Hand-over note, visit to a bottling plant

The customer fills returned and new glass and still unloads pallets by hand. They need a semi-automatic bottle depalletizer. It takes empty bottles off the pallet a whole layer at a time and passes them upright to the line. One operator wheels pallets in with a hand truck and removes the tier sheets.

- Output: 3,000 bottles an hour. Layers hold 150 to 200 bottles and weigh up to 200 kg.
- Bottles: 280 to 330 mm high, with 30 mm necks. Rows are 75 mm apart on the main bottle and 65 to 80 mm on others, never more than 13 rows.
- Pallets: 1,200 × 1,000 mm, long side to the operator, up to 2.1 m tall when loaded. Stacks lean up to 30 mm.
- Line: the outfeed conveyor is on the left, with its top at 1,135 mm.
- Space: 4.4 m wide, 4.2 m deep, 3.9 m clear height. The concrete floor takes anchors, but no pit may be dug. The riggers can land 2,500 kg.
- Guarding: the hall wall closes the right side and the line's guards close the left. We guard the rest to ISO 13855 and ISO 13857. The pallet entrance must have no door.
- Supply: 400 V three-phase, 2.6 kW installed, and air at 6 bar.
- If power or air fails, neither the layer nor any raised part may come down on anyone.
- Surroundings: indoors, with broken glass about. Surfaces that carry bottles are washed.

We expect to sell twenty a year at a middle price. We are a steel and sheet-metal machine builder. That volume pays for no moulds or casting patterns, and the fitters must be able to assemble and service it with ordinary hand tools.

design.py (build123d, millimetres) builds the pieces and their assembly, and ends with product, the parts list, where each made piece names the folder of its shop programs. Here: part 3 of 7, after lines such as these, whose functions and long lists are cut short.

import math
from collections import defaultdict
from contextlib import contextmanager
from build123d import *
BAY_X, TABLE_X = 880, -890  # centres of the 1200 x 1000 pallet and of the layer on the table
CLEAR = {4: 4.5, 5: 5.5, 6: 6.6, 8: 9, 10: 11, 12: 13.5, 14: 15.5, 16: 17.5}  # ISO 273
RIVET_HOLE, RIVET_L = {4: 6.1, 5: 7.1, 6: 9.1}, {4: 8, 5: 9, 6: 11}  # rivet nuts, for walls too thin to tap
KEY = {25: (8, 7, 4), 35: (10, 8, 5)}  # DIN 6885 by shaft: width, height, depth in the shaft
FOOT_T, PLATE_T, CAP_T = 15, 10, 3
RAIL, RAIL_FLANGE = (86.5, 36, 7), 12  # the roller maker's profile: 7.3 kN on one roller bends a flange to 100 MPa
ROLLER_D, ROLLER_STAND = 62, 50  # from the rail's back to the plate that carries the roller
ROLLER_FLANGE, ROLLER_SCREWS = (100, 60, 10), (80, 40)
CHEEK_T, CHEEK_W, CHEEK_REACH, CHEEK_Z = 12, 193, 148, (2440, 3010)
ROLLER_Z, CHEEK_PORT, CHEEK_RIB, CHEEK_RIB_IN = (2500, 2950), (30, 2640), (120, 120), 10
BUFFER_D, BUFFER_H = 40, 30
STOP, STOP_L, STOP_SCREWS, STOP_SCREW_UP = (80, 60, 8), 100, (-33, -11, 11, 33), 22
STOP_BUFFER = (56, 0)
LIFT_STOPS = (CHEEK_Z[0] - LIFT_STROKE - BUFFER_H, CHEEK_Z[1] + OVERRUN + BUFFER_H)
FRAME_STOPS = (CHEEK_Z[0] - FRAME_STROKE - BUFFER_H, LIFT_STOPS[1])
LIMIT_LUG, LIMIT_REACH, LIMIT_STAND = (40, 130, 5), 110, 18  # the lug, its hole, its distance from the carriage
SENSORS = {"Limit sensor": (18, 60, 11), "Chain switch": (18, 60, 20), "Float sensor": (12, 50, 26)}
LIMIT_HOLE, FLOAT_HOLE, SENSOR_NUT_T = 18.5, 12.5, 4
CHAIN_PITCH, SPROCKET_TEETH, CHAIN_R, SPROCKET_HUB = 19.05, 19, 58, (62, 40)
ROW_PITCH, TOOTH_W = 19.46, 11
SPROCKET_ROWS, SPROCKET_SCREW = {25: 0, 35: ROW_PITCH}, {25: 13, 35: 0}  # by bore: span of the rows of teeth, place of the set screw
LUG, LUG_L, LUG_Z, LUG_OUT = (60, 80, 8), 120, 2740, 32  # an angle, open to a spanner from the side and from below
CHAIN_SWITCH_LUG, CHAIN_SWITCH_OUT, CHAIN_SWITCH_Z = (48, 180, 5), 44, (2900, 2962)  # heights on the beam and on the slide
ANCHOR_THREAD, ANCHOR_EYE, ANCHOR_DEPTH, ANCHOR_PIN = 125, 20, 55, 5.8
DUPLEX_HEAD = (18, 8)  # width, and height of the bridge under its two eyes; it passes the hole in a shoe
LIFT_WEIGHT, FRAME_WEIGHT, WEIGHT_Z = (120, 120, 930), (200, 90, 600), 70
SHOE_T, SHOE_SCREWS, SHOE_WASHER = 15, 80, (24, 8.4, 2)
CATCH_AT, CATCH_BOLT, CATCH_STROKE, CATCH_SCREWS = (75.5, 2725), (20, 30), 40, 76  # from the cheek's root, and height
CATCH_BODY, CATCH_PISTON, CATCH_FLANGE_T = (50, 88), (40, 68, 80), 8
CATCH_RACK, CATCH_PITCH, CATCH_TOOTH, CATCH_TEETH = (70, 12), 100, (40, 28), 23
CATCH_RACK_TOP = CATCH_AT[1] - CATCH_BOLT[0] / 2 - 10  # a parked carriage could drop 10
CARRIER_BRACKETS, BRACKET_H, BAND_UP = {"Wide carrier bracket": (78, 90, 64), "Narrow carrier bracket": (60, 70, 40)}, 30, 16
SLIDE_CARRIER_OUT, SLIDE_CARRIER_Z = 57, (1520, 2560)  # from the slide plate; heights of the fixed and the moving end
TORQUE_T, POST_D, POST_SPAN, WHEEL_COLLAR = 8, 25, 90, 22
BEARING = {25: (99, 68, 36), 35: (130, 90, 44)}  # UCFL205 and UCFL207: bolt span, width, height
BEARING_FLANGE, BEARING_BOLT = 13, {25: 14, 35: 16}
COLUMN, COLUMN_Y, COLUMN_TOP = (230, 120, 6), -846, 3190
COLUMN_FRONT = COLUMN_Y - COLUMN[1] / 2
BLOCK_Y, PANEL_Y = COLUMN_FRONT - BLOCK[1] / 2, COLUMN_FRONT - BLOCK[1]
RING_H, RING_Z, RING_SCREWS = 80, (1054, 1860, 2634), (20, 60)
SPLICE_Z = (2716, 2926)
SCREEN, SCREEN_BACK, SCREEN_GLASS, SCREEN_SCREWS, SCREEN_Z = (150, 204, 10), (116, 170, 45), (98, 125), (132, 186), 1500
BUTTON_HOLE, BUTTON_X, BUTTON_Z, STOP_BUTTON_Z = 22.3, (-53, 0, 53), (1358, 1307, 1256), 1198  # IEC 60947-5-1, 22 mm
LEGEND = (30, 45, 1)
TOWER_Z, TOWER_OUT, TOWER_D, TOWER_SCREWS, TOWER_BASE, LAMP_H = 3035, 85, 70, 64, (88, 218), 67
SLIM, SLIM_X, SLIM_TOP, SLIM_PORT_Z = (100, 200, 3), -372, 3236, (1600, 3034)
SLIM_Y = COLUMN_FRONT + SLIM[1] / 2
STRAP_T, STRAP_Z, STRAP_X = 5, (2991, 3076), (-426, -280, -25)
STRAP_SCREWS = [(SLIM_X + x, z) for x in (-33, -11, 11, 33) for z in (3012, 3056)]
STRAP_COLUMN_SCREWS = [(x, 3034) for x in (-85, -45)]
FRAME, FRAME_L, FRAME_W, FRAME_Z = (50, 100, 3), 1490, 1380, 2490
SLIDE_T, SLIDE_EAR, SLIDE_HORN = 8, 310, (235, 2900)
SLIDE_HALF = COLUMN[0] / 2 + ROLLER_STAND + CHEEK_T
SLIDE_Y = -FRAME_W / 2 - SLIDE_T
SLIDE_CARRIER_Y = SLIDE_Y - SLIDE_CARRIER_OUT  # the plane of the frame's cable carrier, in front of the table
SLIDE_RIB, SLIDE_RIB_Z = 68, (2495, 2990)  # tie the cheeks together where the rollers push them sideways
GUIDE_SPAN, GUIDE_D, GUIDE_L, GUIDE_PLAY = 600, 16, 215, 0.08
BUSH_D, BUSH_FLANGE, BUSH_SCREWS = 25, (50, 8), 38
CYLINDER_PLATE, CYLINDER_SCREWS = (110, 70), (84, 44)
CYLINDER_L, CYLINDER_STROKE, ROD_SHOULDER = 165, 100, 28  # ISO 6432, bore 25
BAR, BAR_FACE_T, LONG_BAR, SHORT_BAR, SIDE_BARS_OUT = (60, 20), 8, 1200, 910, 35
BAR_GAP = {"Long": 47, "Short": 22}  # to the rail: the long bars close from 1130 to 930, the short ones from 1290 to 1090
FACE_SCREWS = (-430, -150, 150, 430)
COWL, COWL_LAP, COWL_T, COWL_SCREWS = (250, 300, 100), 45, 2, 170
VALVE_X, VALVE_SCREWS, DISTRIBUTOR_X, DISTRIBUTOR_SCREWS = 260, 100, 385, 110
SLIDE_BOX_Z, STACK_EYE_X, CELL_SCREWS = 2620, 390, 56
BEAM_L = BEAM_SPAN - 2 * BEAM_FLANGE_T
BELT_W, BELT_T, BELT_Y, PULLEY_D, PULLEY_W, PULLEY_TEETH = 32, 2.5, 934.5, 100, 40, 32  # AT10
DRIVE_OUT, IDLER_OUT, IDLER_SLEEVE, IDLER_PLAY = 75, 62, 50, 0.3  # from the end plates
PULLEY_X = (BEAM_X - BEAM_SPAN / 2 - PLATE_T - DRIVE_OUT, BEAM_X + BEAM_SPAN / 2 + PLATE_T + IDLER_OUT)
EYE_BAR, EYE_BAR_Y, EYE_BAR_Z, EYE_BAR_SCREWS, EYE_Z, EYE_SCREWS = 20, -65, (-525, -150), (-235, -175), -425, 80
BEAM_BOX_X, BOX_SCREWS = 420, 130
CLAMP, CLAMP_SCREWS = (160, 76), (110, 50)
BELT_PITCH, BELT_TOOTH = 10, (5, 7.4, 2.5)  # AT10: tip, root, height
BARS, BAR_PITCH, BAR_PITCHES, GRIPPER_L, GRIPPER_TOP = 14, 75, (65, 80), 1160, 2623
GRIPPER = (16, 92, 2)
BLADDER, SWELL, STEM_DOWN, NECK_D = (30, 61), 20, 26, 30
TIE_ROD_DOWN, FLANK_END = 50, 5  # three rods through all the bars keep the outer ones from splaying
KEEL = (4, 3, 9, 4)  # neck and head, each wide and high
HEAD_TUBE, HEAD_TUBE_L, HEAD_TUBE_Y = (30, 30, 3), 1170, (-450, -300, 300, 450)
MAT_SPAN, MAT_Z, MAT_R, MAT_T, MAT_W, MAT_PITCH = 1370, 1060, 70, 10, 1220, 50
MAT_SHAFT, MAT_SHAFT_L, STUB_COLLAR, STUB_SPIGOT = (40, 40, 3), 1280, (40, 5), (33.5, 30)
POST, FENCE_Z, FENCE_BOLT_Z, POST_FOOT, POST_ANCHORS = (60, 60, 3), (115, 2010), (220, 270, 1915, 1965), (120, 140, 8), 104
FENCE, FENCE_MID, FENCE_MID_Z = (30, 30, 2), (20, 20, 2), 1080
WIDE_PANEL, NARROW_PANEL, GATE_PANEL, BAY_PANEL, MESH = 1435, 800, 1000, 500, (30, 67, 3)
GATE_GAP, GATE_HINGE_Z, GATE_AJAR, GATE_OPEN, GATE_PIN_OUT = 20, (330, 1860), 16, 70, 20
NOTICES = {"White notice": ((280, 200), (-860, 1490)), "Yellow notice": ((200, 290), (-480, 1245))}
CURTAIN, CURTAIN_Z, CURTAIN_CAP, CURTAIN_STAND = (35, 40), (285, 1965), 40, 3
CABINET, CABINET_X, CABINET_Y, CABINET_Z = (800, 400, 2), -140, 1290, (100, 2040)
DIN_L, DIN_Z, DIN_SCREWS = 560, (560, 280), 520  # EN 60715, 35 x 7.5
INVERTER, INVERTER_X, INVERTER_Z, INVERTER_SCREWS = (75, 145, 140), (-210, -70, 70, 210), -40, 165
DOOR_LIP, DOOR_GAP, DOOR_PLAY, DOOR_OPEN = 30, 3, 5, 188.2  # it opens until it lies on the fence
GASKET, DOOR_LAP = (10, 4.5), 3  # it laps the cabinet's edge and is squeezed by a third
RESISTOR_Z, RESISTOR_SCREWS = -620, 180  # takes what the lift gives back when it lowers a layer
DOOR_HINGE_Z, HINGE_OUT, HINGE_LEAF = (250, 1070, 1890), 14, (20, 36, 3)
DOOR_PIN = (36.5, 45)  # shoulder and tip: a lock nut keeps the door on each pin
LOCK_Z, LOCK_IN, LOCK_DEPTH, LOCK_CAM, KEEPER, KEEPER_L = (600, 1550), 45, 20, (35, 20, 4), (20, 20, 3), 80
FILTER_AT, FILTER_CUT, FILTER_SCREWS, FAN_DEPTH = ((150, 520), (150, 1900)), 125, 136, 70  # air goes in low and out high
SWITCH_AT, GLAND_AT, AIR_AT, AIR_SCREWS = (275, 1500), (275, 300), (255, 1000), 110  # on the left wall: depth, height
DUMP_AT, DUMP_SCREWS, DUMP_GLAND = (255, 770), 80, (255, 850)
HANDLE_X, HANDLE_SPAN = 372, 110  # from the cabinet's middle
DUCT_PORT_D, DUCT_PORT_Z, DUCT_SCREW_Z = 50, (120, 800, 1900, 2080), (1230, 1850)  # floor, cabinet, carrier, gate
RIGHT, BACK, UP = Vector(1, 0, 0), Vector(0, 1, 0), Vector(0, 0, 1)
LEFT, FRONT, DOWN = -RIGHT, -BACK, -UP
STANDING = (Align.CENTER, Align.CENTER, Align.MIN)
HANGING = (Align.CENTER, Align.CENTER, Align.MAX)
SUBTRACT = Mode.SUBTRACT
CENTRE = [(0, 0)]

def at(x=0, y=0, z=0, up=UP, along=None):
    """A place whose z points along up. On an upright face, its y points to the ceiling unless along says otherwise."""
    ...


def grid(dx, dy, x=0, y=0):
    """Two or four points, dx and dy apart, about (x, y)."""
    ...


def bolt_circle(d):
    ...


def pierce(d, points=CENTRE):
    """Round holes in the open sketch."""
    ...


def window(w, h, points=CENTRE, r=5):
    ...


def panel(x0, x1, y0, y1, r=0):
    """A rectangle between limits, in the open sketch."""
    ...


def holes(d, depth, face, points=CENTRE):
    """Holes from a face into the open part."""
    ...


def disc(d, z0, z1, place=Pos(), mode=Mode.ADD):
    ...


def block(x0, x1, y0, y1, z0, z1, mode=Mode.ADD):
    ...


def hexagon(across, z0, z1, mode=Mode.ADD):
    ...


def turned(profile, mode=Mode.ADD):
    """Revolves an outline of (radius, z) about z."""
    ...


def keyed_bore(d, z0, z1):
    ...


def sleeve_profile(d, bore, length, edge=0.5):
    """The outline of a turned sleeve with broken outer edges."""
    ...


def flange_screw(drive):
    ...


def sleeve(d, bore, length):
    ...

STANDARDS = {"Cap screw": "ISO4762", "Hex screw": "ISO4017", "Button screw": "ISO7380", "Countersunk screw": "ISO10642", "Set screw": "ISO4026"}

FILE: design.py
def make_large_washer():
    with BuildPart() as part:
        disc(SHOE_WASHER[0], 0, SHOE_WASHER[2])
        disc(SHOE_WASHER[1], 0, SHOE_WASHER[2], mode=SUBTRACT)
    return part.part


def make_key(d, length):
    """DIN 6885 A, where it lies in a shaft along z."""
    width, height, depth = KEY[d]
    with BuildPart() as part:
        with BuildSketch(Plane((d / 2 - depth, 0, 0), x_dir=UP, z_dir=RIGHT)):
            SlotOverall(length, width)
        extrude(amount=height)
    return part.part


# ---------------------------------------------------------------- bought: guides, bearings and transmission
RAIL_L = {"Lift rail": LIFT_STOPS[1] - LIFT_STOPS[0], "Column rail": FRAME_STOPS[1] - FRAME_STOPS[0], "Traverse rail": BEAM_L}


def make_guide_rail(piece):
    w, h, web = RAIL
    with BuildPart() as part:
        with BuildSketch():
            Rectangle(w, h, align=(Align.CENTER, Align.MIN))
            with Locations((0, web)):
                Rectangle(w - 2 * RAIL_FLANGE, h, align=(Align.CENTER, Align.MIN), mode=SUBTRACT)
        extrude(amount=RAIL_L[piece])
    return part.part


def make_combined_roller():
    """A radial roller on a flange."""
    reach = ROLLER_STAND - RAIL[2] - 0.1
    with BuildPart() as part:
        Box(*ROLLER_FLANGE, align=STANDING)
        turned([(0, 10), (21, 10), (21, 21), (ROLLER_D / 2 - 1.5, 21), (ROLLER_D / 2, 22.5), (ROLLER_D / 2, 39.5), (ROLLER_D / 2 - 1.5, 41), (0, 41)])
        disc(24, -7, 7, at(z=reach - 12, up=BACK))
        holes(10, ROLLER_FLANGE[2], at(up=DOWN), grid(*ROLLER_SCREWS))
    return part.part


def make_buffer():
    with BuildPart() as part:
        disc(BUFFER_D, 0, BUFFER_H)
        fillet(part.edges().sort_by(Axis.Z)[-1], 4)
        disc(8, -10, 0)
    return part.part


def make_bearing_housing(d):
    span, width, height = BEARING[d]
    with BuildPart() as part:
        with BuildSketch():
            Polygon((-span / 2, -14), (0, -width / 2), (span / 2, -14), (span / 2, 14), (0, width / 2), (-span / 2, 14), align=None)
            Circle(width / 2)
            with Locations(*grid(span, 0)):
                Circle(15.5)
            pierce({25: 16, 35: 19}[d], grid(span, 0))
        extrude(amount=BEARING_FLANGE)
        turned([(0, 0), (width / 2 - 1, 0), (width / 2 - 1, height - 15), (width / 2 - 5, height - 11), (0, height - 11)])
        disc(d + 14.1, 0, height, mode=SUBTRACT)
    return part.part


def make_bearing_insert(d):
    height = BEARING[d][2]
    with BuildPart() as part:
        turned(sleeve_profile(d + 14, d, height - 2))
        holes(6, 8, at(d / 2 + 7, 0, height - 7, RIGHT))
    return part.part


def make_sprocket(bore):
    hub_d, hub_w = SPROCKET_HUB
    pitch_r = CHAIN_PITCH / 2 / math.sin(math.pi / SPROCKET_TEETH)
    with BuildPart() as part:
        with BuildSketch(*[Plane.XY.offset(z) for z, _ in grid(SPROCKET_ROWS[bore], 0)]):
            Circle(pitch_r + 6)
            with PolarLocations(pitch_r, SPROCKET_TEETH):
                Circle(6.1, mode=SUBTRACT)
                Polygon((-2.5, -5.5), (8, -10), (8, 10), (-2.5, 5.5), align=None, mode=SUBTRACT)
        extrude(amount=TOOTH_W / 2, both=True)
        disc(hub_d, -hub_w / 2, hub_w / 2)
        keyed_bore(bore, -hub_w / 2, hub_w / 2)
        holes(6, hub_d / 2, at(hub_d / 2, 0, SPROCKET_SCREW[bore], RIGHT))
    return part.part


def make_chain_anchor():
    with BuildPart() as part:
        disc(16, -ANCHOR_THREAD, 0)
        block(-5.5, 5.5, -11, 11, 0, ANCHOR_EYE)
        disc(22, -5.5, 5.5, at(z=ANCHOR_EYE, up=RIGHT))
        holes(ANCHOR_PIN, 11, at(5.5, 0, ANCHOR_EYE, RIGHT))
    return part.part


def make_duplex_anchor():
    (w, bridge), half = DUPLEX_HEAD, (ROW_PITCH + TOOTH_W) / 2
    with BuildPart() as part:
        disc(16, -ANCHOR_THREAD, 0)
        block(-half, half, -w / 2, w / 2, 0, ANCHOR_EYE)
        disc(w, -half, half, at(z=ANCHOR_EYE, up=RIGHT))
        block(TOOTH_W - half, half - TOOTH_W, -w / 2, w / 2, bridge, ANCHOR_EYE + w, SUBTRACT)  # room for the joining link's middle plates
        holes(ANCHOR_PIN, 2 * half, at(half, 0, ANCHOR_EYE, RIGHT))
    return part.part


def toothed_pulley():
    """The AT10 rim and its flanges, in the open part."""
    with BuildSketch() as teeth:
        Circle(PULLEY_D / 2)
        with PolarLocations(PULLEY_D / 2, PULLEY_TEETH):
            Polygon((-2.5, -2.4), (0.5, -3.7), (0.5, 3.7), (-2.5, 2.4), align=None, mode=SUBTRACT)
    extrude(teeth.sketch, PULLEY_W / 2, both=True)
    disc(PULLEY_D + 10, -PULLEY_W / 2, 3 - PULLEY_W / 2)
    disc(PULLEY_D + 10, PULLEY_W / 2 - 3, PULLEY_W / 2)


def make_drive_pulley():
    with BuildPart() as part:
        toothed_pulley()
        keyed_bore(25, -PULLEY_W / 2, PULLEY_W / 2)
    return part.part


def make_idler_pulley():
    with BuildPart() as part:
        toothed_pulley()
        disc(30.1, -PULLEY_W / 2, PULLEY_W / 2, mode=SUBTRACT)
    return part.part


def make_idler_axle():
    with BuildPart() as part:
        disc(30, -IDLER_SLEEVE / 2, IDLER_SLEEVE / 2)
        disc(36, -IDLER_SLEEVE / 2, -PULLEY_W / 2 - 0.1)
        disc(36, PULLEY_W / 2 + 0.1, IDLER_SLEEVE / 2)
        disc(12.5, -IDLER_SLEEVE / 2, IDLER_SLEEVE / 2, mode=SUBTRACT)
    return part.part


def make_toothed_belt():
    span = PULLEY_X[1] - PULLEY_X[0]
    with BuildPart() as part:
        with BuildSketch():
            SlotCenterToCenter(span, PULLEY_D + 2 * BELT_T)
            SlotCenterToCenter(span, PULLEY_D, mode=SUBTRACT)
        extrude(amount=BELT_W / 2, both=True)
    return part.part


def make_belt_clamp():
    """Eight AT10 teeth lock each end of the belt. The ledges to either side bear on the block, so that the screws don't crush it."""
    (length, w), (tip, root, high) = CLAMP, BELT_TOOTH
    with BuildPart() as part:
        block(-length / 2, length / 2, -w / 2, w / 2, -BELT_T, PLATE_T)
        block(-length / 2, length / 2, -BELT_W / 2 - 1, BELT_W / 2 + 1, -BELT_T, 0, SUBTRACT)
        with BuildSketch(Plane.XZ):
            with GridLocations(BELT_PITCH, 1, length // BELT_PITCH, 1):
                Polygon((-root / 2, 0), (root / 2, 0), (tip / 2, high), (-tip / 2, high), align=None)
        extrude(amount=BELT_W / 2 + 1, both=True, mode=SUBTRACT)
        holes(8, PLATE_T + BELT_T, at(z=PLATE_T), grid(*CLAMP_SCREWS))
    return part.part


def make_carrier_bracket(name):
    """The end link of a cable carrier. The wide one hangs under a lug, and the cables pass through its base."""
    length, w, span = CARRIER_BRACKETS[name]
    with BuildPart() as part:
        block(-length / 2, length / 2, -w / 2, w / 2, 0, BRACKET_H)
        block(-length / 2, length / 2, 3 - w / 2, w / 2 - 3, 3, BRACKET_H, SUBTRACT)
        holes(CLEAR[5], 3, at(z=3), grid(span, 0))
        if span > DUCT_PORT_D:
            holes(DUCT_PORT_D, 3, at(z=3))
    return part.part


def make_mat():
    with BuildPart() as part:
        with BuildSketch():
            SlotCenterToCenter(MAT_SPAN, 2 * (MAT_R + MAT_T))
            SlotCenterToCenter(MAT_SPAN, 2 * MAT_R, mode=SUBTRACT)
            with GridLocations(MAT_PITCH, 2 * (MAT_R + MAT_T), int(MAT_SPAN / MAT_PITCH), 2):
                Rectangle(2.5, 6, mode=SUBTRACT)  # hinge lines
        extrude(amount=MAT_W / 2, both=True)
    return part.part


MAT_SET_SCREW = at(0, MAT_SHAFT[0] / 2 + 12, 17, BACK)


def make_mat_sprocket():
    with BuildPart() as part:
        with BuildSketch():
            Circle(MAT_R)
            with PolarLocations(MAT_R, 9):
                Circle(8, mode=SUBTRACT)
        extrude(amount=10, both=True)
        disc(MAT_SHAFT[0] + 24, -24, 24)
        with BuildSketch():
            RectangleRounded(*MAT_SHAFT[:2], 2 * MAT_SHAFT[2])
        extrude(amount=24, both=True, mode=SUBTRACT)
        holes(6, 12, MAT_SET_SCREW)
    return part.part


def make_levelling_foot():
    with BuildPart() as part:
        turned([(0, 0), (60, 0), (60, 6), (45, 16), (14, 24), (14, 34), (8, 34), (8, 165), (0, 165)])
        holes(CLEAR[10], 24, at(z=24), [(42, 0)])  # for its floor anchor
    return part.part


# ---------------------------------------------------------------- bought: worm gearmotors
# The hollow output lies along z. The worm lies along x, at y = its centre distance, and the motor follows toward +x.
def motor_stations(drive):
    """The worm's axis, and along it the motor's flange, the end of its housing and the end of its cowl."""
    centres, length, braked = drive[0], drive[6], drive[7]
    start = 1.5 * centres
    return at(0, centres, 0, RIGHT), start, start + length - (150 if braked else 60), start + length


def make_reducer(drive):
    centres, width, bore, circle, _, flange_d = drive[:6]
    axis, start, _, _ = motor_stations(drive)
    r = 1.15 * centres
    with BuildPart() as part:
        with BuildSketch():
            panel(-r, r, -r, 1.5 * centres, 0.25 * centres)
        extrude(amount=width / 2 - 5, both=True)
        disc(circle + 20, -width / 2, width / 2)
        disc(centres, 0, start, axis)
        disc(flange_d, start - 10, start, axis)
        with Locations(*grid(0.6 * centres, 0, 0, -r)):
            Box(0.4 * centres, 14, width - 34, mode=SUBTRACT)  # pockets between the feet
        disc(1.66 * centres, -0.22 * centres, 0.22 * centres, mode=SUBTRACT)
        disc(bore + 15, -width / 2, width / 2, mode=SUBTRACT)
        disc(0.56 * centres, -0.6 * centres, 0.6 * centres, axis, SUBTRACT)
        disc(20.1, 6 - r, start, axis, SUBTRACT)
        for side in (UP, DOWN):
            holes(flange_screw(drive), 14, at(z=side.Z * width / 2, up=side), bolt_circle(circle))
    return part.part


def collar_screw(drive):
    return at(0, drive[2] / 2 + 8, drive[1] / 2 + WHEEL_COLLAR - 7, BACK)


def make_worm_wheel(drive, collar=WHEEL_COLLAR):
    centres, width, bore = drive[:3]
    with BuildPart() as part:
        disc(bore + 14.9, -width / 2, width / 2 + collar)
        disc(1.52 * centres, -0.18 * centres, 0.18 * centres)
        keyed_bore(bore, -width / 2, width / 2 + collar)
        if collar:
            holes(6, 9, collar_screw(drive))
    return part.part


def make_motor_housing(drive):
    motor_d, flange_d = drive[4:6]
    axis, start, rear, _ = motor_stations(drive)
    with BuildPart() as part:
        with BuildSketch(Plane(axis).offset(start + 25)):
            Circle(motor_d / 2 - 9)
            with PolarLocations(motor_d / 2 - 6, 20):
                Rectangle(11, 3)  # fins
        extrude(amount=rear - start - 25)
        disc(flange_d, start, start + 12, axis)
        disc(motor_d - 40, start + 12, start + 25, axis)
        block(start + 40, start + 130, drive[0] + motor_d / 2 - 25, drive[0] + motor_d / 2 + 40, -42, 42)  # terminal box
        disc(motor_d - 30, start + 33, rear - 8, axis, SUBTRACT)
        disc(20.1, start, rear, axis, SUBTRACT)
    return part.part


def make_stator(drive):
    axis, start, rear, _ = motor_stations(drive)
    with BuildPart() as part:
        disc(drive[4] - 30, start + 50, rear - 25, axis)
        disc(drive[4] - 44, start + 36, rear - 11, axis)  # end windings
        disc(drive[4] / 2 + 1, start, rear, axis, SUBTRACT)
    return part.part


def make_rotor(drive):
    """Rotor, worm, brake disc and fan on one shaft."""
    centres, motor_d, braked = drive[0], drive[4], drive[7]
    axis, start, rear, end = motor_stations(drive)
    with BuildPart() as part:
        disc(20, 8 - 1.15 * centres, end - 15, axis)
        disc(0.48 * centres - 1, -0.5 * centres, 0.5 * centres, axis)
        disc(motor_d / 2, start + 50, rear - 25, axis)
        disc(motor_d - 30, end - 35, end - 20, axis)
        if braked:
            disc(motor_d - 60, rear + 6, rear + 14, axis)
    return part.part


def make_brake(drive):
    axis, _, rear, _ = motor_stations(drive)
    with BuildPart() as part:
        disc(drive[4] - 35, rear, rear + 60, axis)
        disc(drive[4] - 56, rear + 5.7, rear + 14.3, axis, SUBTRACT)
        disc(24, rear, rear + 60, axis, SUBTRACT)
    return part.part


def make_encoder(drive):
    axis, _, rear, _ = motor_stations(drive)
    with BuildPart() as part:
        disc(76, rear + 60, rear + 100, axis)
        disc(20.1, rear + 60, rear + 100, axis, SUBTRACT)
    return part.part


def make_fan_cowl(drive):
    motor_d = drive[4]
    axis, _, rear, end = motor_stations(drive)
    with BuildPart() as part:
        disc(motor_d, rear, end, axis)
        fillet(part.edges().sort_by(Axis.X)[-1], 10)
        disc(motor_d - 4, rear, end - 12, axis, SUBTRACT)
        disc(motor_d - 24, rear, end - 2, axis, SUBTRACT)
        with BuildSketch(Plane(axis).offset(end)):
            with PolarLocations(0.27 * motor_d, 12):
                Rectangle(0.22 * motor_d, 4)  # air slots
        extrude(amount=-2, mode=SUBTRACT)
    return part.part


# ---------------------------------------------------------------- bought: pneumatics
def lugs(span, width):
    """The 3 mm base of a device with its two holes for M5, in the open part."""
    block(-span / 2 - 7, span / 2 + 7, -width / 2, width / 2, 0, 3)
    holes(CLEAR[5], 3, at(z=3), grid(span, 0))


CYLINDER_PORTS, PISTON_Z = (9, CYLINDER_L - 9), (20 + CYLINDER_STROKE, 40 + CYLINDER_STROKE)


def make_cylinder_barrel():
    with BuildPart() as part:
        turned([(5.05, -22), (11, -22), (11, 0), (16, 0), (16, 18), (13.5, 18), (13.5, CYLINDER_L - 18), (16, CYLINDER_L - 18), (16, CYLINDER_L),
                (0, CYLINDER_L), (0, PISTON_Z[1]), (12.5, PISTON_Z[1]), (12.5, 20), (5.05, 20)])
        for z in CYLINDER_PORTS:
            disc(13, 13, 34, at(z=z, up=LEFT))  # flow controls
        block(-3, 3, 13, 18, 22, 50)  # reed switches
        block(-3, 3, 13, 18, CYLINDER_L - 50, CYLINDER_L - 22)
    return part.part


def make_piston_rod():
    with BuildPart() as part:
        disc(10, -ROD_SHOULDER - 22, PISTON_Z[0])
        disc(24.9, *PISTON_Z)
    return part.part


def make_catch_cylinder():
    (d, length), (piston_d, front, back), (h, w) = CATCH_BODY, CATCH_PISTON, CATCH_BOLT
    with BuildPart() as part:
        block(-CATCH_SCREWS / 2 - 12, CATCH_SCREWS / 2 + 12, -d / 2, d / 2, 0, CATCH_FLANGE_T)
        disc(d, 0, length)
        disc(16, d / 2 - 2, d / 2 + 14, at(z=length - 20, up=RIGHT))  # quick exhaust
        block(-d / 2 - 5, 1 - d / 2, -3, 3, length - 50, length - 20)  # position switch
        block(-h / 2 - 0.1, h / 2 + 0.1, -w / 2 - 0.1, w / 2 + 0.1, 0, front, SUBTRACT)
        disc(piston_d, front - CATCH_STROKE, back, mode=SUBTRACT)
        holes(CLEAR[8], CATCH_FLANGE_T, at(z=CATCH_FLANGE_T), grid(CATCH_SCREWS, 0))
    return part.part


def make_catch_bolt():
    """Drawn back, its tip flush with the cheek."""
    (piston_d, front, back), (h, w) = CATCH_PISTON, CATCH_BOLT
    with BuildPart() as part:
        block(-h / 2, h / 2, -w / 2, w / 2, -CHEEK_T, front)
        chamfer(part.edges().group_by(Axis.Z)[0], 1)
        disc(piston_d - 0.1, front, back)
    return part.part


def make_bladder():
    """Keel, back and stem of an inflatable gripper tube, in the frame of its bar."""
    top, (w, h), (neck_w, neck_h, head_w, head_h) = -GRIPPER[1], BLADDER, KEEL
    half = [(head_w / 2 - 0.1, top + neck_h + head_h - 0.1), (head_w / 2 - 0.1, top + neck_h), (neck_w / 2 - 0.1, top + neck_h), (neck_w / 2 - 0.1, top),
            (GRIPPER[0] / 2, top), (w / 2, top - 9), (w / 2, top - 49), (5, top - h)]
    with BuildPart() as part:
        with BuildSketch():
            Polygon(*[(-x, y) for x, y in half], *half[::-1], align=None)
        extrude(amount=GRIPPER_L / 2, both=True)
        disc(8, GRIPPER_L / 2, GRIPPER_L / 2 + 14, Pos(0, top - STEM_DOWN))
        block(w / 2 - 9 - SWELL, w / 2 - 2, top - 47, top - 11, FLANK_END - GRIPPER_L / 2, GRIPPER_L / 2 - FLANK_END, SUBTRACT)
        block(0, w / 2, top - 44, top - 14, FLANK_END - GRIPPER_L / 2, GRIPPER_L / 2 - FLANK_END, SUBTRACT)
    return part.part

def make_bladder_flank():
    top, back, end = -GRIPPER[1], BLADDER[0] / 2 - 9 - SWELL, GRIPPER_L / 2 - FLANK_END - 0.1
    with BuildPart() as part:
        block(back, back + 7, top - 46.9, top - 11.1, -end, end)
        block(back, BLADDER[0] / 2 + 1, top - 43.9, top - 14.1, -end, end)
        block(back, BLADDER[0] / 2 - 2, top - 41, top - 17, 3 - end, end - 3, SUBTRACT)
    return part.part


def make_push_in_fitting(tube_d):
    with BuildPart() as part:
        disc(10, -7, 0)
        hexagon(13, 0, 8)
        disc(tube_d + 5, 8, 16)
        disc(6, -7, 16, mode=SUBTRACT)
        disc(tube_d, 2, 16, mode=SUBTRACT)
    return part.part


def make_manifold_plug():
    with BuildPart() as part:
        disc(16, -9, 0)
        disc(21, 0, 3)
        hexagon(8, -4, 3, SUBTRACT)
    return part.part


def make_centring_valve():
    with BuildPart() as part:
        lugs(VALVE_SCREWS, 30)
        block(-38, 12, -14, 14, 3, 42)
        block(12, 38, -11, 11, 3, 58)  # solenoid
        for x in (-28, -13, 2):
            disc(12, 42, 54, Pos(x, 0))
    return part.part


DISTRIBUTOR_PORTS, GALLERIES = (-27, -9, 9, 27), (11, 24)  # one gallery pushes the four bars in, the other draws them back


def make_air_distributor():
    with BuildPart() as part:
        lugs(DISTRIBUTOR_SCREWS, 30)
        block(-45, 45, -15, 15, 3, 32)
        for x in DISTRIBUTOR_PORTS:
            for z in GALLERIES:
                disc(11, 15, 30, at(x, 0, z, FRONT))
    return part.part


def make_grip_valve():
    with BuildPart() as part:
        lugs(VALVE_SCREWS, 50)
        block(-38, 38, -25, 25, 3, 85)
        block(-16, 16, -16, 16, 85, 125)  # solenoid
        disc(28, 25, 55, at(z=45, up=FRONT))  # quick exhaust
        disc(24, 38, 48, at(z=65, up=RIGHT))
    return part.part


def make_grip_regulator():
    with BuildPart() as part:
        lugs(80, 50)
        block(-26, 26, -26, 26, 3, 60)
        turned([(0, 60), (22, 60), (17, 90), (20, 90), (20, 120), (0, 120)])
        disc(42, 26, 44, at(z=38, up=BACK))  # gauge
    return part.part


def make_pressure_switch():
    with BuildPart() as part:
        lugs(56, 34)
        block(-17, 17, -17, 17, 3, 55)
        disc(12, 55, 68)
    return part.part


def make_air_service_unit():
    with BuildPart() as part:
        lugs(AIR_SCREWS, 40)
        block(-44, 44, -22, 22, 3, 55)
        for x in (-22, 22):
            disc(38, 22, 115, at(x, 0, 32, FRONT))  # bowls
        block(-60, -44, -22, -8, 22, 38)  # inlet elbow
        block(44, 60, -22, -8, 12, 52)  # outlet elbows
        disc(34, 22, 70, at(-22, 0, 32, BACK))
        disc(40, 55, 70, Pos(-22, 0))
    return part.part


def make_dump_valve():
    with BuildPart() as part:
        lugs(DUMP_SCREWS, 40)
        block(-30, 30, -30, 30, 3, 45)
        for x in (-15, 15):
            block(x - 11, x + 11, -5, 30, 45, 66)  # a solenoid for each channel
            disc(13, 30, 42, at(x, 0, 30, FRONT))  # outlets
        disc(18, 45, 66, Pos(0, -18))  # silencer
    return part.part


# ---------------------------------------------------------------- bought: electrics
def make_sensor(piece):
    d, length, out = SENSORS[piece]
    with BuildPart() as part:
        disc(d, out - length, out)
    return part.part


def make_sensor_nut(d):
    with BuildPart() as part:
        hexagon({12: 17, 18: 24}[d], 0, SENSOR_NUT_T)
        disc(d, 0, SENSOR_NUT_T, mode=SUBTRACT)
    return part.part


def make_brake_resistor():
    with BuildPart() as part:
        lugs(RESISTOR_SCREWS, 60)
        block(-80, 80, -30, 30, 0, 30)
    return part.part


def make_junction_box():
    with BuildPart() as part:
        lugs(BOX_SCREWS, 40)
        with BuildSketch():
            RectangleRounded(110, 80, 6)
        extrude(amount=55)
        block(-51, 51, -36, 36, 14, 52, SUBTRACT)
    return part.part


def make_photocell(lens):
    """Its lens looks along its base, the way given."""
    with BuildPart() as part:
        lugs(CELL_SCREWS, 20)
        block(-18, 18, -12, 12, 3, 34)
        disc(14, 0, 22 if lens.X else 16, at(z=HEAD_TUBE[0] / 2, up=lens))
    return part.part


def make_clearance_photocell():
    with BuildPart() as part:
        lugs(EYE_SCREWS, EYE_BAR)
        block(-31, 31, -15, 15, 3, 100)
        disc(44, 15, 19, at(z=62, up=FRONT))
    return part.part


def make_touch_screen():
    w, h, t = SCREEN
    with BuildPart() as part:
        with BuildSketch():
            RectangleRounded(w, h, 4)
        extrude(amount=t)
        Box(*SCREEN_BACK, align=HANGING)
        with Locations((0, 0, t)):
            Box(*SCREEN_GLASS, 3, align=HANGING, mode=SUBTRACT)
        holes(4, 8, at(up=DOWN), grid(*SCREEN_SCREWS))
    return part.part


def make_screen_glass():
    with BuildPart() as part:
        Box(*SCREEN_GLASS, 1.5, align=STANDING)
    return part.part


BUTTON_BACK = 52


def button_stem():
    """The M22 thread and contact block of a panel device, in the open part."""
    disc(22, -18, 0)
    block(-7.5, 7.5, -7.5, 7.5, -BUTTON_BACK, -18)


def make_square_button():
    with BuildPart() as part:
        button_stem()
        block(-15, 15, -15, 15, 0, 8)
        block(-11, 11, -11, 11, 8, 12)
    return part.part


def make_round_button():
    with BuildPart() as part:
        button_stem()
        disc(29, 0, 9)
        disc(22, 9, 13)
    return part.part


def make_selector():
    with BuildPart() as part:
        button_stem()
        disc(29, 0, 10)
        block(-3, 3, -13, 13, 10, 24)
    return part.part


def make_stop_button():
    with BuildPart() as part:
        button_stem()
        turned([(0, 0), (14, 0), (14, 20), (20, 23), (20, 31), (14, 36), (0, 37)])
    return part.part


def make_stop_collar():
    return sleeve(62, BUTTON_HOLE, 2)


def make_legend_plate():
    w, h, t = LEGEND
    with BuildPart() as part:
        with BuildSketch():
            panel(-w / 2, w / 2, -w / 2, h - w / 2, 2)
            pierce(BUTTON_HOLE)
        extrude(amount=t)
    return part.part


def make_panel_nut():
    with BuildPart() as part:
        hexagon(27, 0, 6)
        disc(22, 0, 6, mode=SUBTRACT)
    return part.part


def make_cable_gland():
    with BuildPart() as part:
        disc(22, -12, 0)
        hexagon(27, 0, 6)
        turned([(0, 6), (12.5, 6), (12.5, 22), (9, 27), (0, 27)])
        disc(13, -12, 27, mode=SUBTRACT)
    return part.part


def make_main_switch():
    with BuildPart() as part:
        block(-26, 26, -26, 26, -65, 0)
        disc(22, 0, 14)
        block(-4, 4, -10, 10, 14, 40)
    return part.part


def make_switch_collar():
    with BuildPart() as part:
        disc(64, 0, 10)
        disc(22, 0, 10, mode=SUBTRACT)
    return part.part


def make_grommet(wall):
    r = DUCT_PORT_D / 2
    with BuildPart() as part:
        turned([(r - 2, 2), (r + 3, 2), (r + 3, 0), (r, 0), (r, -wall), (r + 0.6, -wall), (r - 0.5, -wall - 3), (r - 2, -wall - 3)])
    return part.part


def make_tower_base():
    """Wall bracket, stem and terminal element; x points up."""
    low, high = TOWER_BASE
    stem = at(z=TOWER_OUT, up=RIGHT)
    with BuildPart() as part:
        lugs(TOWER_SCREWS, 56)
        disc(48, 0, TOWER_OUT + 22)
        disc(26, 0, low, stem)
        disc(TOWER_D, low, high, stem)
    return part.part


def make_tower_lamp():
    r = TOWER_D / 2
    with BuildPart() as part:
        turned([(0, 0), (r - 2, 0), (r, 3), (r, LAMP_H - 3), (r - 2, LAMP_H), (0, LAMP_H)])
        disc(TOWER_D - 6, 5, LAMP_H - 5, mode=SUBTRACT)
    return part.part


def make_light_curtain():
    w, depth = CURTAIN
    with BuildPart() as part:
        block(-w / 2, w / 2, 0, CURTAIN_Z[1] - CURTAIN_Z[0], -depth / 2, depth / 2)
        fillet(part.edges().filter_by(Axis.Y), 4)
    return part.part


def make_curtain_cap():
    """A swivel bracket: the curtain is turned in it to face its partner."""
    w, depth = CURTAIN
    with BuildPart() as part:
        block(-w / 2, w / 2, 0, 20, 0, depth + CURTAIN_STAND)
        block(-w / 2, w / 2, 20, CURTAIN_CAP, 0, 3)
        holes(CLEAR[5], 3, at(0, CURTAIN_CAP - 10, 3))
    return part.part


def make_din_rail():
    with BuildPart() as part:
        with BuildSketch(Plane.YZ):
            Polygon((-13.5, 0), (13.5, 0), (13.5, 6.5), (17.5, 6.5), (17.5, 7.5), (12.5, 7.5), (12.5, 1), (-12.5, 1), (-12.5, 7.5), (-17.5, 7.5),
                    (-17.5, 6.5), (-13.5, 6.5), align=None)
        extrude(amount=DIN_L / 2, both=True)
        holes(CLEAR[5], 1, at(z=1), grid(DIN_SCREWS, 0))
    return part.part


# Name: rail, middle along it, width, height, depth
RAIL_GEAR = {"Breaker": (0, 190, 72, 85, 70), "Power supply": (0, 100, 60, 125, 115), "PLC": (0, -20, 130, 100, 75), "Safety relay": (0, -130, 45, 100, 115),
             "First contactor": (1, 190, 45, 80, 90), "Second contactor": (1, 130, 45, 80, 90), "Terminal block": (1, -110, 220, 56, 48)}


def make_rail_device(name):
    _, _, w, h, depth = RAIL_GEAR[name]
    with BuildPart() as part:
        block(-w / 2, w / 2, -h / 2, h / 2, 3, 0.7 * depth)
        block(-w / 2, w / 2, -h / 2 + 14, h / 2 - 14, 3, depth)
        block(-w / 2, w / 2, -17.5, 17.5, 6.5, 7.5, SUBTRACT)  # the clip snaps behind the rail's lips
        block(-w / 2, w / 2, -16.9, 16.9, 3, 7.5, SUBTRACT)
        for y in (-21, 19):
            block(-w / 2, w / 2, y, y + 2, 3, 20, SUBTRACT)
        block(-w / 2, w / 2, -17.5, 17.5, 9, 20, SUBTRACT)
    return part.part


def make_inverter():
    w, h, depth = INVERTER
    with BuildPart() as part:
        lugs(INVERTER_SCREWS, w)
        block(-h / 2, h / 2, -w / 2, w / 2, 0, depth)
        with Locations((0, 0, 25)):
            with GridLocations(1, 11, 1, 6):
                Box(h, 7, 36, mode=SUBTRACT)  # heat sink
        block(10, 55, -28, 28, depth, depth + 6)  # keypad
    return part.part


# ---------------------------------------------------------------- bought: guards
def make_mesh(width):
    across, up, wire = MESH
    w, h = width - FENCE[0], FENCE_Z[1] - FENCE_Z[0] - FENCE[0]
    opening = Wire.make_rect(across - wire, up - wire)
    places = GridLocations(across, up, int((w - wire) / across), int((h - wire) / up)).local_locations
    with BuildPart() as part:
        extrude(Face(Wire.make_rect(w, h), [place * opening for place in places]), wire, dir=UP)
    return part.part


def make_hinge_pin():
    """The lower half of a weld-on hinge; its flat is at +x."""
    with BuildPart() as part:
        disc(18, -50, 0)
        block(0, GATE_GAP / 2, -4, 4, -50, 0)
        disc(11.9, 0, 35)
    return part.part


def make_switch_hinge_body():
    """The fixed half of the upper hinge, with the gate's safety switch."""
    with BuildPart() as part:
        disc(18, -70, 0)
        block(0, GATE_GAP / 2, -4, 4, -70, 0)
        block(-9, GATE_GAP / 2, -65, -4, -130, -40)
        disc(12, -50, 0, mode=SUBTRACT)
        disc(15.2, -66, -50, mode=SUBTRACT)
    return part.part


SOCKET_H, PIN_WASHER = 50, (18, 6.4, 1.6)
SWITCH_PIN_TOP = SOCKET_H - 0.3  # short of the socket's top, so that the screw clamps the socket on the step of the flat


def make_switch_hinge_pin():
    """The gate turns it by its flat. Its cam works the contacts, and keeps it in the body."""
    with BuildPart() as part:
        disc(11.9, -50.2, SWITCH_PIN_TOP)
        disc(15, -65, -50.2)
        block(-8, 8, -8, -5, -65, -53, SUBTRACT)
        block(-6, 6, 4.5, 6, 0, SWITCH_PIN_TOP, SUBTRACT)
        holes(6, 14, at(z=SWITCH_PIN_TOP))
    return part.part


def make_switch_hinge_socket():
    with BuildPart() as part:
        disc(18, 0, SOCKET_H)
        block(-GATE_GAP / 2, 0, -4, 4, 0, SOCKET_H)
        disc(12, 0, SOCKET_H, mode=SUBTRACT)
        block(-5, 5, 4.55, 7, 0, SOCKET_H)
    return part.part


def make_pin_washer():
    return sleeve(*PIN_WASHER)


def make_hinge_socket():
    with BuildPart() as part:
        disc(18, 0, SOCKET_H)
        block(-GATE_GAP / 2, 0, -4, 4, 0, SOCKET_H)
        disc(12, 0, 36, mode=SUBTRACT)
    return part.part


def hinge_leaf(side, seat):
    """One half of a cabinet hinge, in the open part; its axis runs along y."""
    w, h, t = HINGE_LEAF
    block(*sorted((side, side * w)), *sorted((0, -side * h)), seat, seat + t)
    block(*sorted((side, side * 5)), *sorted((0, -side * h)), seat, HINGE_OUT)
    disc(12, 0, h, at(z=HINGE_OUT, up=FRONT * side))


def make_wall_leaf():
    with BuildPart() as part:
        hinge_leaf(1, 0)
        disc(5.9, 0, DOOR_PIN[0], at(z=HINGE_OUT, up=BACK))
        disc(5, *DOOR_PIN, at(z=HINGE_OUT, up=BACK))
    return part.part


def make_door_gasket():
    w, h = CABINET[0] + 2 * DOOR_LAP, CABINET_Z[1] - CABINET_Z[0] + 2 * DOOR_LAP
    with BuildPart() as part:
        with BuildSketch():
            RectangleRounded(w, h, 4)
            window(w - 2 * GASKET[0], h - 2 * GASKET[0], r=2)
        extrude(amount=GASKET[1])
    return part.part


def make_door_leaf():
    with BuildPart() as part:
        hinge_leaf(-1, DOOR_PLAY + CABINET[2])
        disc(6, 0, HINGE_LEAF[1], at(z=HINGE_OUT, up=BACK), SUBTRACT)
    return part.part


def make_lock_housing():
    with BuildPart() as part:
        turned([(6, 0.2 - LOCK_DEPTH), (11, 0.2 - LOCK_DEPTH), (11, 0), (14, 0), (14, 3), (12, 5), (8, 5), (8, -6), (6, -6)])
    return part.part


def make_lock_spindle():
    """For a double-bit key."""
    with BuildPart() as part:
        turned([(0, -LOCK_DEPTH), (5.95, -LOCK_DEPTH), (5.95, -6), (7.9, -6), (7.9, -3), (0, -3)])
        block(-6, 6, -1.5, 1.5, -3, 4)
        block(-4, 4, -4, 4, 0.2 - LOCK_DEPTH - LOCK_CAM[2], -LOCK_DEPTH)
        holes(6, 11, at(z=0.2 - LOCK_DEPTH - LOCK_CAM[2], up=DOWN))
    return part.part


def make_lock_cam():
    reach, width, t = LOCK_CAM
    with BuildPart() as part:
        with BuildSketch():
            panel(-width / 2, reach, -width / 2, width / 2, 6)
            Rectangle(8.05, 8.05, mode=SUBTRACT)
        extrude(amount=-t)
        with BuildSketch(Plane.YZ.offset(12)) as ramps:  # they draw the door on to its gasket
            Polygon((2, 0), (width / 2, -2.5), (width / 2, 0), align=None)
            mirror(about=Plane.YZ)
        extrude(ramps.sketch, reach, dir=RIGHT, mode=SUBTRACT)
    return part.part


def make_filter(depth):
    """A louvred filter for a 125 cut-out; the deep one holds a fan."""
    with BuildPart() as part:
        block(-78, 78, -78, 78, 0, 3)
        block(-61, 61, -61, 61, -depth, 14)
        disc(112, -depth, 6, mode=SUBTRACT)
        for y in range(-48, 49, 12):
            block(-52, 52, y - 3, y + 3, 6, 14, SUBTRACT)
        holes(CLEAR[5], 3, at(z=3), grid(FILTER_SCREWS, FILTER_SCREWS))
    return part.part


def make_gate_catch():
    span = FENCE_BOLT_Z[-1] - FENCE_BOLT_Z[-2]
    with BuildPart() as part:
        block(-24, 10, -span / 2 - 9, span / 2 + 9, 0, 3)
        block(-24, 0, -14, 14, 3, GATE_GAP + FENCE[0])
        holes(CLEAR[6], 3, at(z=3), grid(0, span))
    return part.part


def make_bow_handle():
    with BuildPart() as part:
        block(-HANDLE_SPAN / 2 - 9, HANDLE_SPAN / 2 + 9, -10, 10, 0, 40)
        fillet(part.edges().filter_by(Axis.Y).group_by(Axis.Z)[-1], 14)
        block(9 - HANDLE_SPAN / 2, HANDLE_SPAN / 2 - 9, -10, 10, 0, 28, SUBTRACT)
        holes(5, 13, at(up=DOWN), grid(HANDLE_SPAN, 0))
    return part.part


def make_notice(name):
    with BuildPart() as part:
        Box(*NOTICES[name][0], 1, align=STANDING)
    return part.part


# ---------------------------------------------------------------- putting it together
# Every screw and set screw without a lock nut is put in with medium thread-locker, except those of covers and guards.
# Each call below places copies, gives them to a body, and adds their step to the order of assembly.
spots, bodies, joins, order, mounted = defaultdict(list), defaultdict(list, base=[]), [], [], []
fasteners, gearmotors, catches, buffers, stop_pairs = {}, {}, {}, {}, {}
bench = [("base", order)]  # the body and the steps of what is being built


def normal(place):
    return Plane(place).z_dir


def flipped(place):
    return place * Rot(180, 0, 0)


def note(piece, place, body=None):
    spots[piece].append(place)
    name = f"{piece}-{len(spots[piece])}"
    bodies[body or bench[-1][0]].append(name)
    return name


def step(names, way, travel):
    bench[-1][1].append({"put": names, "from": [round(v, 4) for v in way], "travel": travel})


def put(piece, *places, way=UP, travel=100, body=None):
    names = [note(piece, place, body) for place in places]
    step(names, way, travel)
    return names[0] if len(names) == 1 else names


def put_unit(parts, way, travel=100):
    """The parts of one bought unit, each as (piece, place, body)."""
    names = [note(*part) for part in parts]
    step(names, way, travel)
    return names


def join(kind, piece, place, *to, way=UP, travel=60):
    name = put(piece, place, way=way, travel=travel)
    joins.extend([name, other, kind] for other in to)
    return name


def weld(piece, place, *to, way=UP):
    """MIG fillets on steel, TIG on stainless."""
    return join("weld", piece, place, *to, way=way)


@contextmanager
def group(name, body=None, way=UP, travel=200):
    """What is built aside, and then goes in as one."""
    steps = []
    bench.append((body or bench[-1][0], steps))
    yield
    bench.pop()
    order.append({"group": name, "steps": steps})
    step(["@" + name], way, travel)


def screws(kind, d, length, face, points=CENTRE, body=None, travel=0):
    piece = f"{kind} M{d}x{length}"
    fasteners[piece] = f"{STANDARDS[kind]} M{d}x{length}"
    return put(piece, *[face * Pos(*p) for p in points], way=normal(face), travel=travel or length + 5, body=body)


def nuts(d, face, points=CENTRE, travel=30):
    fasteners[f"Nut M{d}"] = f"ISO4032 M{d}"
    return put(f"Nut M{d}", *[face * Pos(*p) for p in points], way=normal(face), travel=travel)


def lock_nuts(d, face, points=CENTRE, travel=30):
    fasteners[f"Lock nut M{d}"] = f"ISO7040 M{d}"
    return put(f"Lock nut M{d}", *[face * Pos(*p) for p in points], way=normal(face), travel=travel)


def bolts(kind, d, length, face, points, grip):
    screws(kind, d, length, face, points)
    lock_nuts(d, flipped(face * Pos(0, 0, -grip)), [(x, -y) for x, y in points], length - grip + 5)


def rivet_nuts(d, face, points, owner):
    names = [note(f"Rivet nut M{d}", face * Pos(*p)) for p in points]
    step(names, normal(face), RIVET_L[d] + 5)
    joins.extend([name, owner, "crimp"] for name in names)


def fit_device(piece, face, span, thin=None):
    """Into a tapped plate, or into rivet nuts in the thin piece named."""
    if thin:
        rivet_nuts(5, face, grid(span, 0), thin)
    name = put(piece, face, way=normal(face), travel=40)
    screws("Cap screw", 5, 12 if thin else 8, face * Pos(0, 0, 3), grid(span, 0))
    return name


def fit_earth(face, wall=None):
    put("Earth stud", face, way=normal(face), travel=30)
    if wall:
        lock_nuts(6, flipped(face * Pos(0, 0, -wall)))


def fit_button(piece, face, wall):
    put(piece, face, way=normal(face), travel=BUTTON_BACK + 10)
    put("Panel nut", flipped(face * Pos(0, 0, -wall)), way=-normal(face), travel=BUTTON_BACK)


def fit_grommet(face, wall, owner):
    join("snap", f"Grommet {wall}", face, owner, way=normal(face), travel=20)


def fit_sensor(face, wall, piece):
    d, length, _ = SENSORS[piece]
    put(piece, face, way=normal(face), travel=length)
    for side in (face, flipped(face * Pos(0, 0, -wall))):
        put(f"Sensor nut M{d}", side, way=normal(side), travel=length)


def fit_limit(piece, root, toward, looks, owner):
    """A lug that reaches out beside a carriage's path, with its sensor."""
    lug = at(*root, looks, toward.cross(looks))
    weld(piece, lug, owner, way=toward)
    fit_sensor(lug * Pos(0, LIMIT_REACH, LIMIT_LUG[2]), LIMIT_LUG[2], "Limit sensor")


def fit_stop(name, corner, out, away, sensor):
    """A bracket at a rail's end, with its buffer, and on one side of each carriage a limit switch."""
    place = Location(Plane(corner, x_dir=out, z_dir=out.cross(away)))
    face = place * at(up=FRONT)
    with group(name, way=out, travel=60):
        bracket = put("Stop bracket", place)
        if sensor:
            fit_limit("Limit lug", (place * Pos(STOP[0] + LIMIT_LUG[2], STOP[2])).position, -away, -out, bracket)
        buffer = put("Buffer", face * Pos(*STOP_BUFFER), way=-away, travel=20)
    screws("Hex screw", 6, 14, place * at(STOP[2], up=RIGHT), [(STOP_SCREW_UP, z) for z in STOP_SCREWS])
    return buffer


def fit_roller(face):
    put("Combined roller", face, way=normal(face), travel=30)
    screws("Hex screw", 10, 22, flipped(face * Pos(0, 0, -CHEEK_T)), grid(*ROLLER_SCREWS))


def fit_chain_anchor(name, anchor, x, y, z, nut_z):
    with group(name, travel=ANCHOR_THREAD):
        put(anchor, at(x, y, z))
        fasteners["Nut M16"] = "ISO4032 M16"
        put("Nut M16", at(x, y, nut_z), way=DOWN, travel=ANCHOR_THREAD)


LUG_ANCHOR_Z = LUG_Z + 75


def hang_on_lug(name, anchor, x, y):
    """The lock nut under the lug carries the load and sets the level; the plain nut above is then drawn down."""
    fit_chain_anchor(name, anchor, x, y, LUG_ANCHOR_Z, LUG_Z + LUG[2])
    lock_nuts(16, at(x, y, LUG_Z, DOWN), travel=60)


def weld_catch_rack(edge, out, front, owner):
    """On the face of a tube that looks at the carriage, beside the edge that it shares with the rail's face."""
    across = out.cross(UP)
    weld("Catch rack", at(*(Vector(*edge, CATCH_RACK_TOP) + front * CATCH_RACK[1] * (across != front)), across, out), owner, way=front)


def fit_catch(body, x, y, out):
    face = at(x, y, CATCH_AT[1], out, UP)
    put_unit([("Catch cylinder", face, None), ("Catch bolt", face, body)], out, 30)
    screws("Cap screw", 8, 20, face * Pos(0, 0, CATCH_FLANGE_T), grid(CATCH_SCREWS, 0))
    catches[body] = (face, bench[-1][0])


def fit_carrier_bracket(size, face, thin=None):
    piece = f"{size} carrier bracket"
    fit_device(piece, face, CARRIER_BRACKETS[piece][2], thin)


def fit_counterweight(body, piece, shoe_piece, anchor, x, y, length, way, travel, along=RIGHT):
    top = WEIGHT_Z + length
    with group(body, body, way, travel):
        put(piece, at(x, y, WEIGHT_Z, along=along))
        fit_chain_anchor(body + " anchor", anchor, x, y, top + ANCHOR_THREAD - ANCHOR_DEPTH, top)
        for face in (at(x, y, top), at(x, y, WEIGHT_Z, DOWN)):
            put(shoe_piece, face, way=normal(face), travel=120)
            put("Large washer", *[face * Pos(*p, SHOE_T) for p in grid(SHOE_SCREWS, 0)], way=normal(face))
            screws("Cap screw", 8, 30, face * Pos(0, 0, SHOE_T + SHOE_WASHER[2]), grid(SHOE_SCREWS, 0))


def fit_bearing(d, face, insert_along, shaft_body, travel, wall=None):
    """A flange bearing, bolted at once if its wall is given. Gives the place of its set screw."""
    insert = at(*(face * Pos(0, 0, 2)).position, normal(face), insert_along)
    put_unit([(f"Bearing housing {d}", face, None), (f"Bearing insert {d}", insert, shaft_body)], normal(face), travel)
    if wall:
        bolts("Hex screw", BEARING_BOLT[d], 45 if wall == PLATE_T else 35, face * Pos(0, 0, BEARING_FLANGE), grid(BEARING[d][0], 0), BEARING_FLANGE + wall)
    return insert * at(d / 2 + 8, 0, BEARING[d][2] - 7, RIGHT)


def lock(face, body):
    screws("Set screw", 6, 8, face, body=body)


def fit_key(d, length, place, shaft, body=None):
    name = put(f"Key {KEY[d][0]}x{length}", place, way=Plane(place).x_dir, travel=20, body=body)
    joins.append([name, shaft, "press"])


def lock_sprocket(d, place, body):
    _, height, depth = KEY[d]
    lock(place * at(d / 2 - depth + height + 8, 0, SPROCKET_SCREW[d], RIGHT), body)


def put_gearmotor(name, drive, place, shaft_place, shaft_body, way):
    fixed = ["reducer", "motor housing", "stator", "fan cowl"] + ["brake", "encoder"] * drive[7]
    put_unit([(f"{name} {part}", place, None) for part in fixed]
             + [(f"{name} worm wheel", shaft_place, shaft_body), (f"{name} rotor", place, name.lower() + " rotor")], way)
    gearmotors[name] = (place, drive, bench[-1][0])


def hang_gearmotor(name, drive, place, inward, shaft_place, shaft_body, plate, reach, post, post_l, screw_l, wall=None):
    """A shaft-mounted gearmotor. Its torque plate stands on two posts."""
    face_in = lambda spot: spot if normal(spot).dot(inward) > 0 else flipped(spot)
    face, wheel = face_in(place) * Pos(0, 0, drive[1] / 2), face_in(shaft_place)
    with group(name.lower() + " gearmotor", way=-inward, travel=200):
        put_gearmotor(name, drive, place, wheel, shaft_body, UP)
        put(plate, face, way=inward, travel=20)
        screws("Cap screw", flange_screw(drive), 20, face * Pos(0, 0, TORQUE_T), bolt_circle(drive[3]))
    lock(wheel * collar_screw(drive), shaft_body)
    points = grid(0, POST_SPAN, -reach)
    put(post, *[face * Pos(x, y, TORQUE_T) for x, y in points], way=-Plane(place).x_dir, travel=60)
    if wall:
        bolts("Hex screw", 10, screw_l, flipped(face), points, TORQUE_T + post_l + wall)
    else:
        screws("Hex screw", 10, screw_l, flipped(face), points)


def build_column():
    with group("column"):
        foot = put("Column foot", at(0, COLUMN_Y))
        column = weld("Column", at(0, COLUMN_Y, FOOT_T), foot)
        for side in (LEFT, RIGHT):
            weld("Column rail", at(side.X * COLUMN[0] / 2, COLUMN_Y, FRAME_STOPS[0], along=side.cross(UP)), column, way=side)
        weld_catch_rack((-COLUMN[0] / 2, COLUMN_Y + COLUMN[1] / 2), LEFT, BACK, column)
        weld("Plinth block", at(0, BLOCK_Y, FOOT_T), column, foot, way=FRONT)
        for z in RING_Z:
            weld("Cover ring", at(0, BLOCK_Y, z), column, way=FRONT)
        weld("Splice block", at(0, BLOCK_Y, SPLICE_Z[0]), column, way=FRONT)
        slim = weld("Slim upright", at(SLIM_X, SLIM_Y, FOOT_T), foot)
        weld("Slim cap", at(SLIM_X, SLIM_Y, SLIM_TOP - CAP_T), slim)
    mounted.append(foot)
    rivet_nuts(6, at(0, COLUMN_FRONT, 0, FRONT), STRAP_SCREWS, slim)
    for z in SLIM_PORT_Z:
        fit_grommet(at(SLIM_X + SLIM[0] / 2, SLIM_Y, z, RIGHT), SLIM[2], slim)
    fit_carrier_bracket("Narrow", at(SLIM_X + SLIM[0] / 2, SLIDE_CARRIER_Y, SLIDE_CARRIER_Z[0], RIGHT, UP), slim)
    for side in (LEFT, RIGHT):
        buffers["frame low"] = fit_stop(f"column low stop {side.X:+.0f}", (side.X * COLUMN[0] / 2, COLUMN_Y, FRAME_STOPS[0]), side, DOWN, side == LEFT)
    fit_counterweight("frame counterweight", "Frame counterweight", "Frame shoe", "Chain anchor", 0, COLUMN_Y, FRAME_WEIGHT[2], UP, COLUMN_TOP)


# Name: outward direction, distance of the rail's outer face, the bar and its face, how far the bar stands out
CENTRING = {"near bar": (FRONT, FRAME_W / 2, "Long", 0), "far bar": (BACK, FRAME_W / 2, "Long", 0),
            "left bar": (LEFT, FRAME_L / 2, "Short", SIDE_BARS_OUT), "right bar": (RIGHT, FRAME_L / 2, "Short", SIDE_BARS_OUT)}
FRAME_MID = Vector(BAY_X, 0, FRAME_Z)


def build_centring_bar(body, rail):
    out, reach, size, advance = CENTRING[body]
    outer = at(*(FRAME_MID + out * reach), out)
    nose, back = outer * Pos(0, 0, PLATE_T), outer * Pos(0, 0, -FRAME[0] - BAR_GAP[size] - advance)
    rivet_nuts(6, outer, grid(*CYLINDER_SCREWS), rail)
    rivet_nuts(5, outer, grid(GUIDE_SPAN, BUSH_SCREWS), rail)
    put("Cylinder plate", outer, way=out)
    screws("Cap screw", 6, 20, nose, grid(*CYLINDER_SCREWS))
    put_unit([("Cylinder barrel", nose, None), ("Piston rod", nose * Pos(0, 0, -advance), body)], out)
    put("Long push rod" if size == "Long" else "Push rod", back, way=-out, body=body)
    put("Guide bush", *[outer * Pos(*p) for p in grid(GUIDE_SPAN, 0)], way=out, travel=60)
    screws("Cap screw", 5, 16, outer * Pos(0, 0, BUSH_FLANGE[1]), grid(GUIDE_SPAN, BUSH_SCREWS))
    put("Guide rod", *[back * Pos(*p) for p in grid(GUIDE_SPAN, 0)], way=out, travel=GUIDE_L, body=body)
    bar = flipped(back)
    put(f"{size} bar", bar, way=UP, body=body)
    screws("Countersunk screw", 8, 35, bar * Pos(0, 0, BAR[1] - 0.3), CENTRE + grid(GUIDE_SPAN, 0), body)
    put(f"{size} face", bar * Pos(0, 0, BAR[1]), way=UP, body=body)
    screws("Countersunk screw", 5, 20, bar * Pos(0, 0, BAR[1] + BAR_FACE_T - 0.3), [(x, 0) for x in FACE_SCREWS], body)
    if out in (FRONT, RIGHT):
        top = FRAME_MID + out * reach + UP * (FRAME[1] / 2 + COWL_T)
        cowl = at(*top, DOWN, out.cross(DOWN))
        points = grid(COWL_SCREWS, 0, 0, FRAME[0] / 2)
        rivet_nuts(6, flipped(cowl) * Pos(0, 0, -COWL_T), points, rail)
        put("Cylinder cowl", cowl, travel=120)
        screws("Button screw", 6, 12, flipped(cowl), points)


def build_centring_frame():
    def rail(body):
        out, reach = CENTRING[body][:2]
        return at(*(FRAME_MID + out * (reach - FRAME[0] / 2)), out.cross(UP), out)

    with group("centring frame", "centring frame", UP, 1000):
        near = put("Near rail", rail("near bar"))
        sides = [weld("Side rail", rail(body), near, way=BACK) for body in ("left bar", "right bar")]
        far = weld("Far rail", rail("far bar"), *sides, way=BACK)
        for name, y in ((near, -1), (far, 1)):
            for side in (LEFT, RIGHT):
                weld("Rail cap", at(BAY_X + side.X * FRAME_L / 2, y * (FRAME_W - FRAME[0]) / 2, FRAME_Z, side), name, way=side)
        plate = weld("Slide plate", at(0, -FRAME_W / 2, CHEEK_Z[0], FRONT), near, way=FRONT)
        weld("Slide gusset", at(BAY_X - (FRAME_L - FRAME[0] + SLIDE_T) / 2, -FRAME_W / 2, FRAME_Z + FRAME[1] / 2, RIGHT), plate, sides[0], near)
        weld("Chain lug", at(0, SLIDE_Y, LUG_Z, LEFT, FRONT), plate, way=FRONT)
        ribs = [weld("Slide rib", at(0, SLIDE_Y, z, along=LEFT), plate, way=FRONT) for z in SLIDE_RIB_Z]
        for x in (CHEEK_T - SLIDE_HALF, SLIDE_HALF):
            weld("Roller cheek", at(x, SLIDE_Y, CHEEK_Z[0], LEFT), plate, *ribs, way=FRONT)
        for side in (LEFT, RIGHT):
            for z in ROLLER_Z:
                fit_roller(at(side.X * (SLIDE_HALF - CHEEK_T), COLUMN_Y, z, -side, UP))
        hang_on_lug("frame chain anchor", "Chain anchor", 0, SLIDE_Y - LUG_OUT)
        fit_sensor(at(0, SLIDE_Y, CHAIN_SWITCH_Z[1], FRONT), SLIDE_T, "Chain switch")
        fit_catch("frame catch", -SLIDE_HALF, SLIDE_Y - CATCH_AT[0], LEFT)
        fit_carrier_bracket("Narrow", at(-SLIDE_HALF, SLIDE_CARRIER_Y, SLIDE_CARRIER_Z[1], LEFT, UP))
        for body, owner in zip(CENTRING, (near, far, *sides)):
            build_centring_bar(body, owner)
        for piece, x, span in (("Centring valve", VALVE_X, VALVE_SCREWS), ("Stack photocell", STACK_EYE_X, CELL_SCREWS)):
            fit_device(piece, at(x, (FRAME[0] - FRAME_W) / 2, FRAME_Z + FRAME[1] / 2), span, near)
        fit_device("Air distributor", at(DISTRIBUTOR_X, -FRAME_W / 2, FRAME_Z, FRONT), DISTRIBUTOR_SCREWS, near)
        fit_device("Junction box", at(-30, -FRAME_W / 2, SLIDE_BOX_Z, BACK), BOX_SCREWS)
    for side in (LEFT, RIGHT):
        buffers["frame high"] = fit_stop(f"column high stop {side.X:+.0f}", (side.X * COLUMN[0] / 2, COLUMN_Y, FRAME_STOPS[1]), side, UP, side == RIGHT)
    put("Strap", at(SLIM_X, COLUMN_FRONT, STRAP_Z[0], FRONT), way=FRONT)
    for length, points in ((16, STRAP_SCREWS), (12, STRAP_COLUMN_SCREWS)):
        screws("Button screw", 6, length, at(0, COLUMN_FRONT - STRAP_T, 0, FRONT), points)
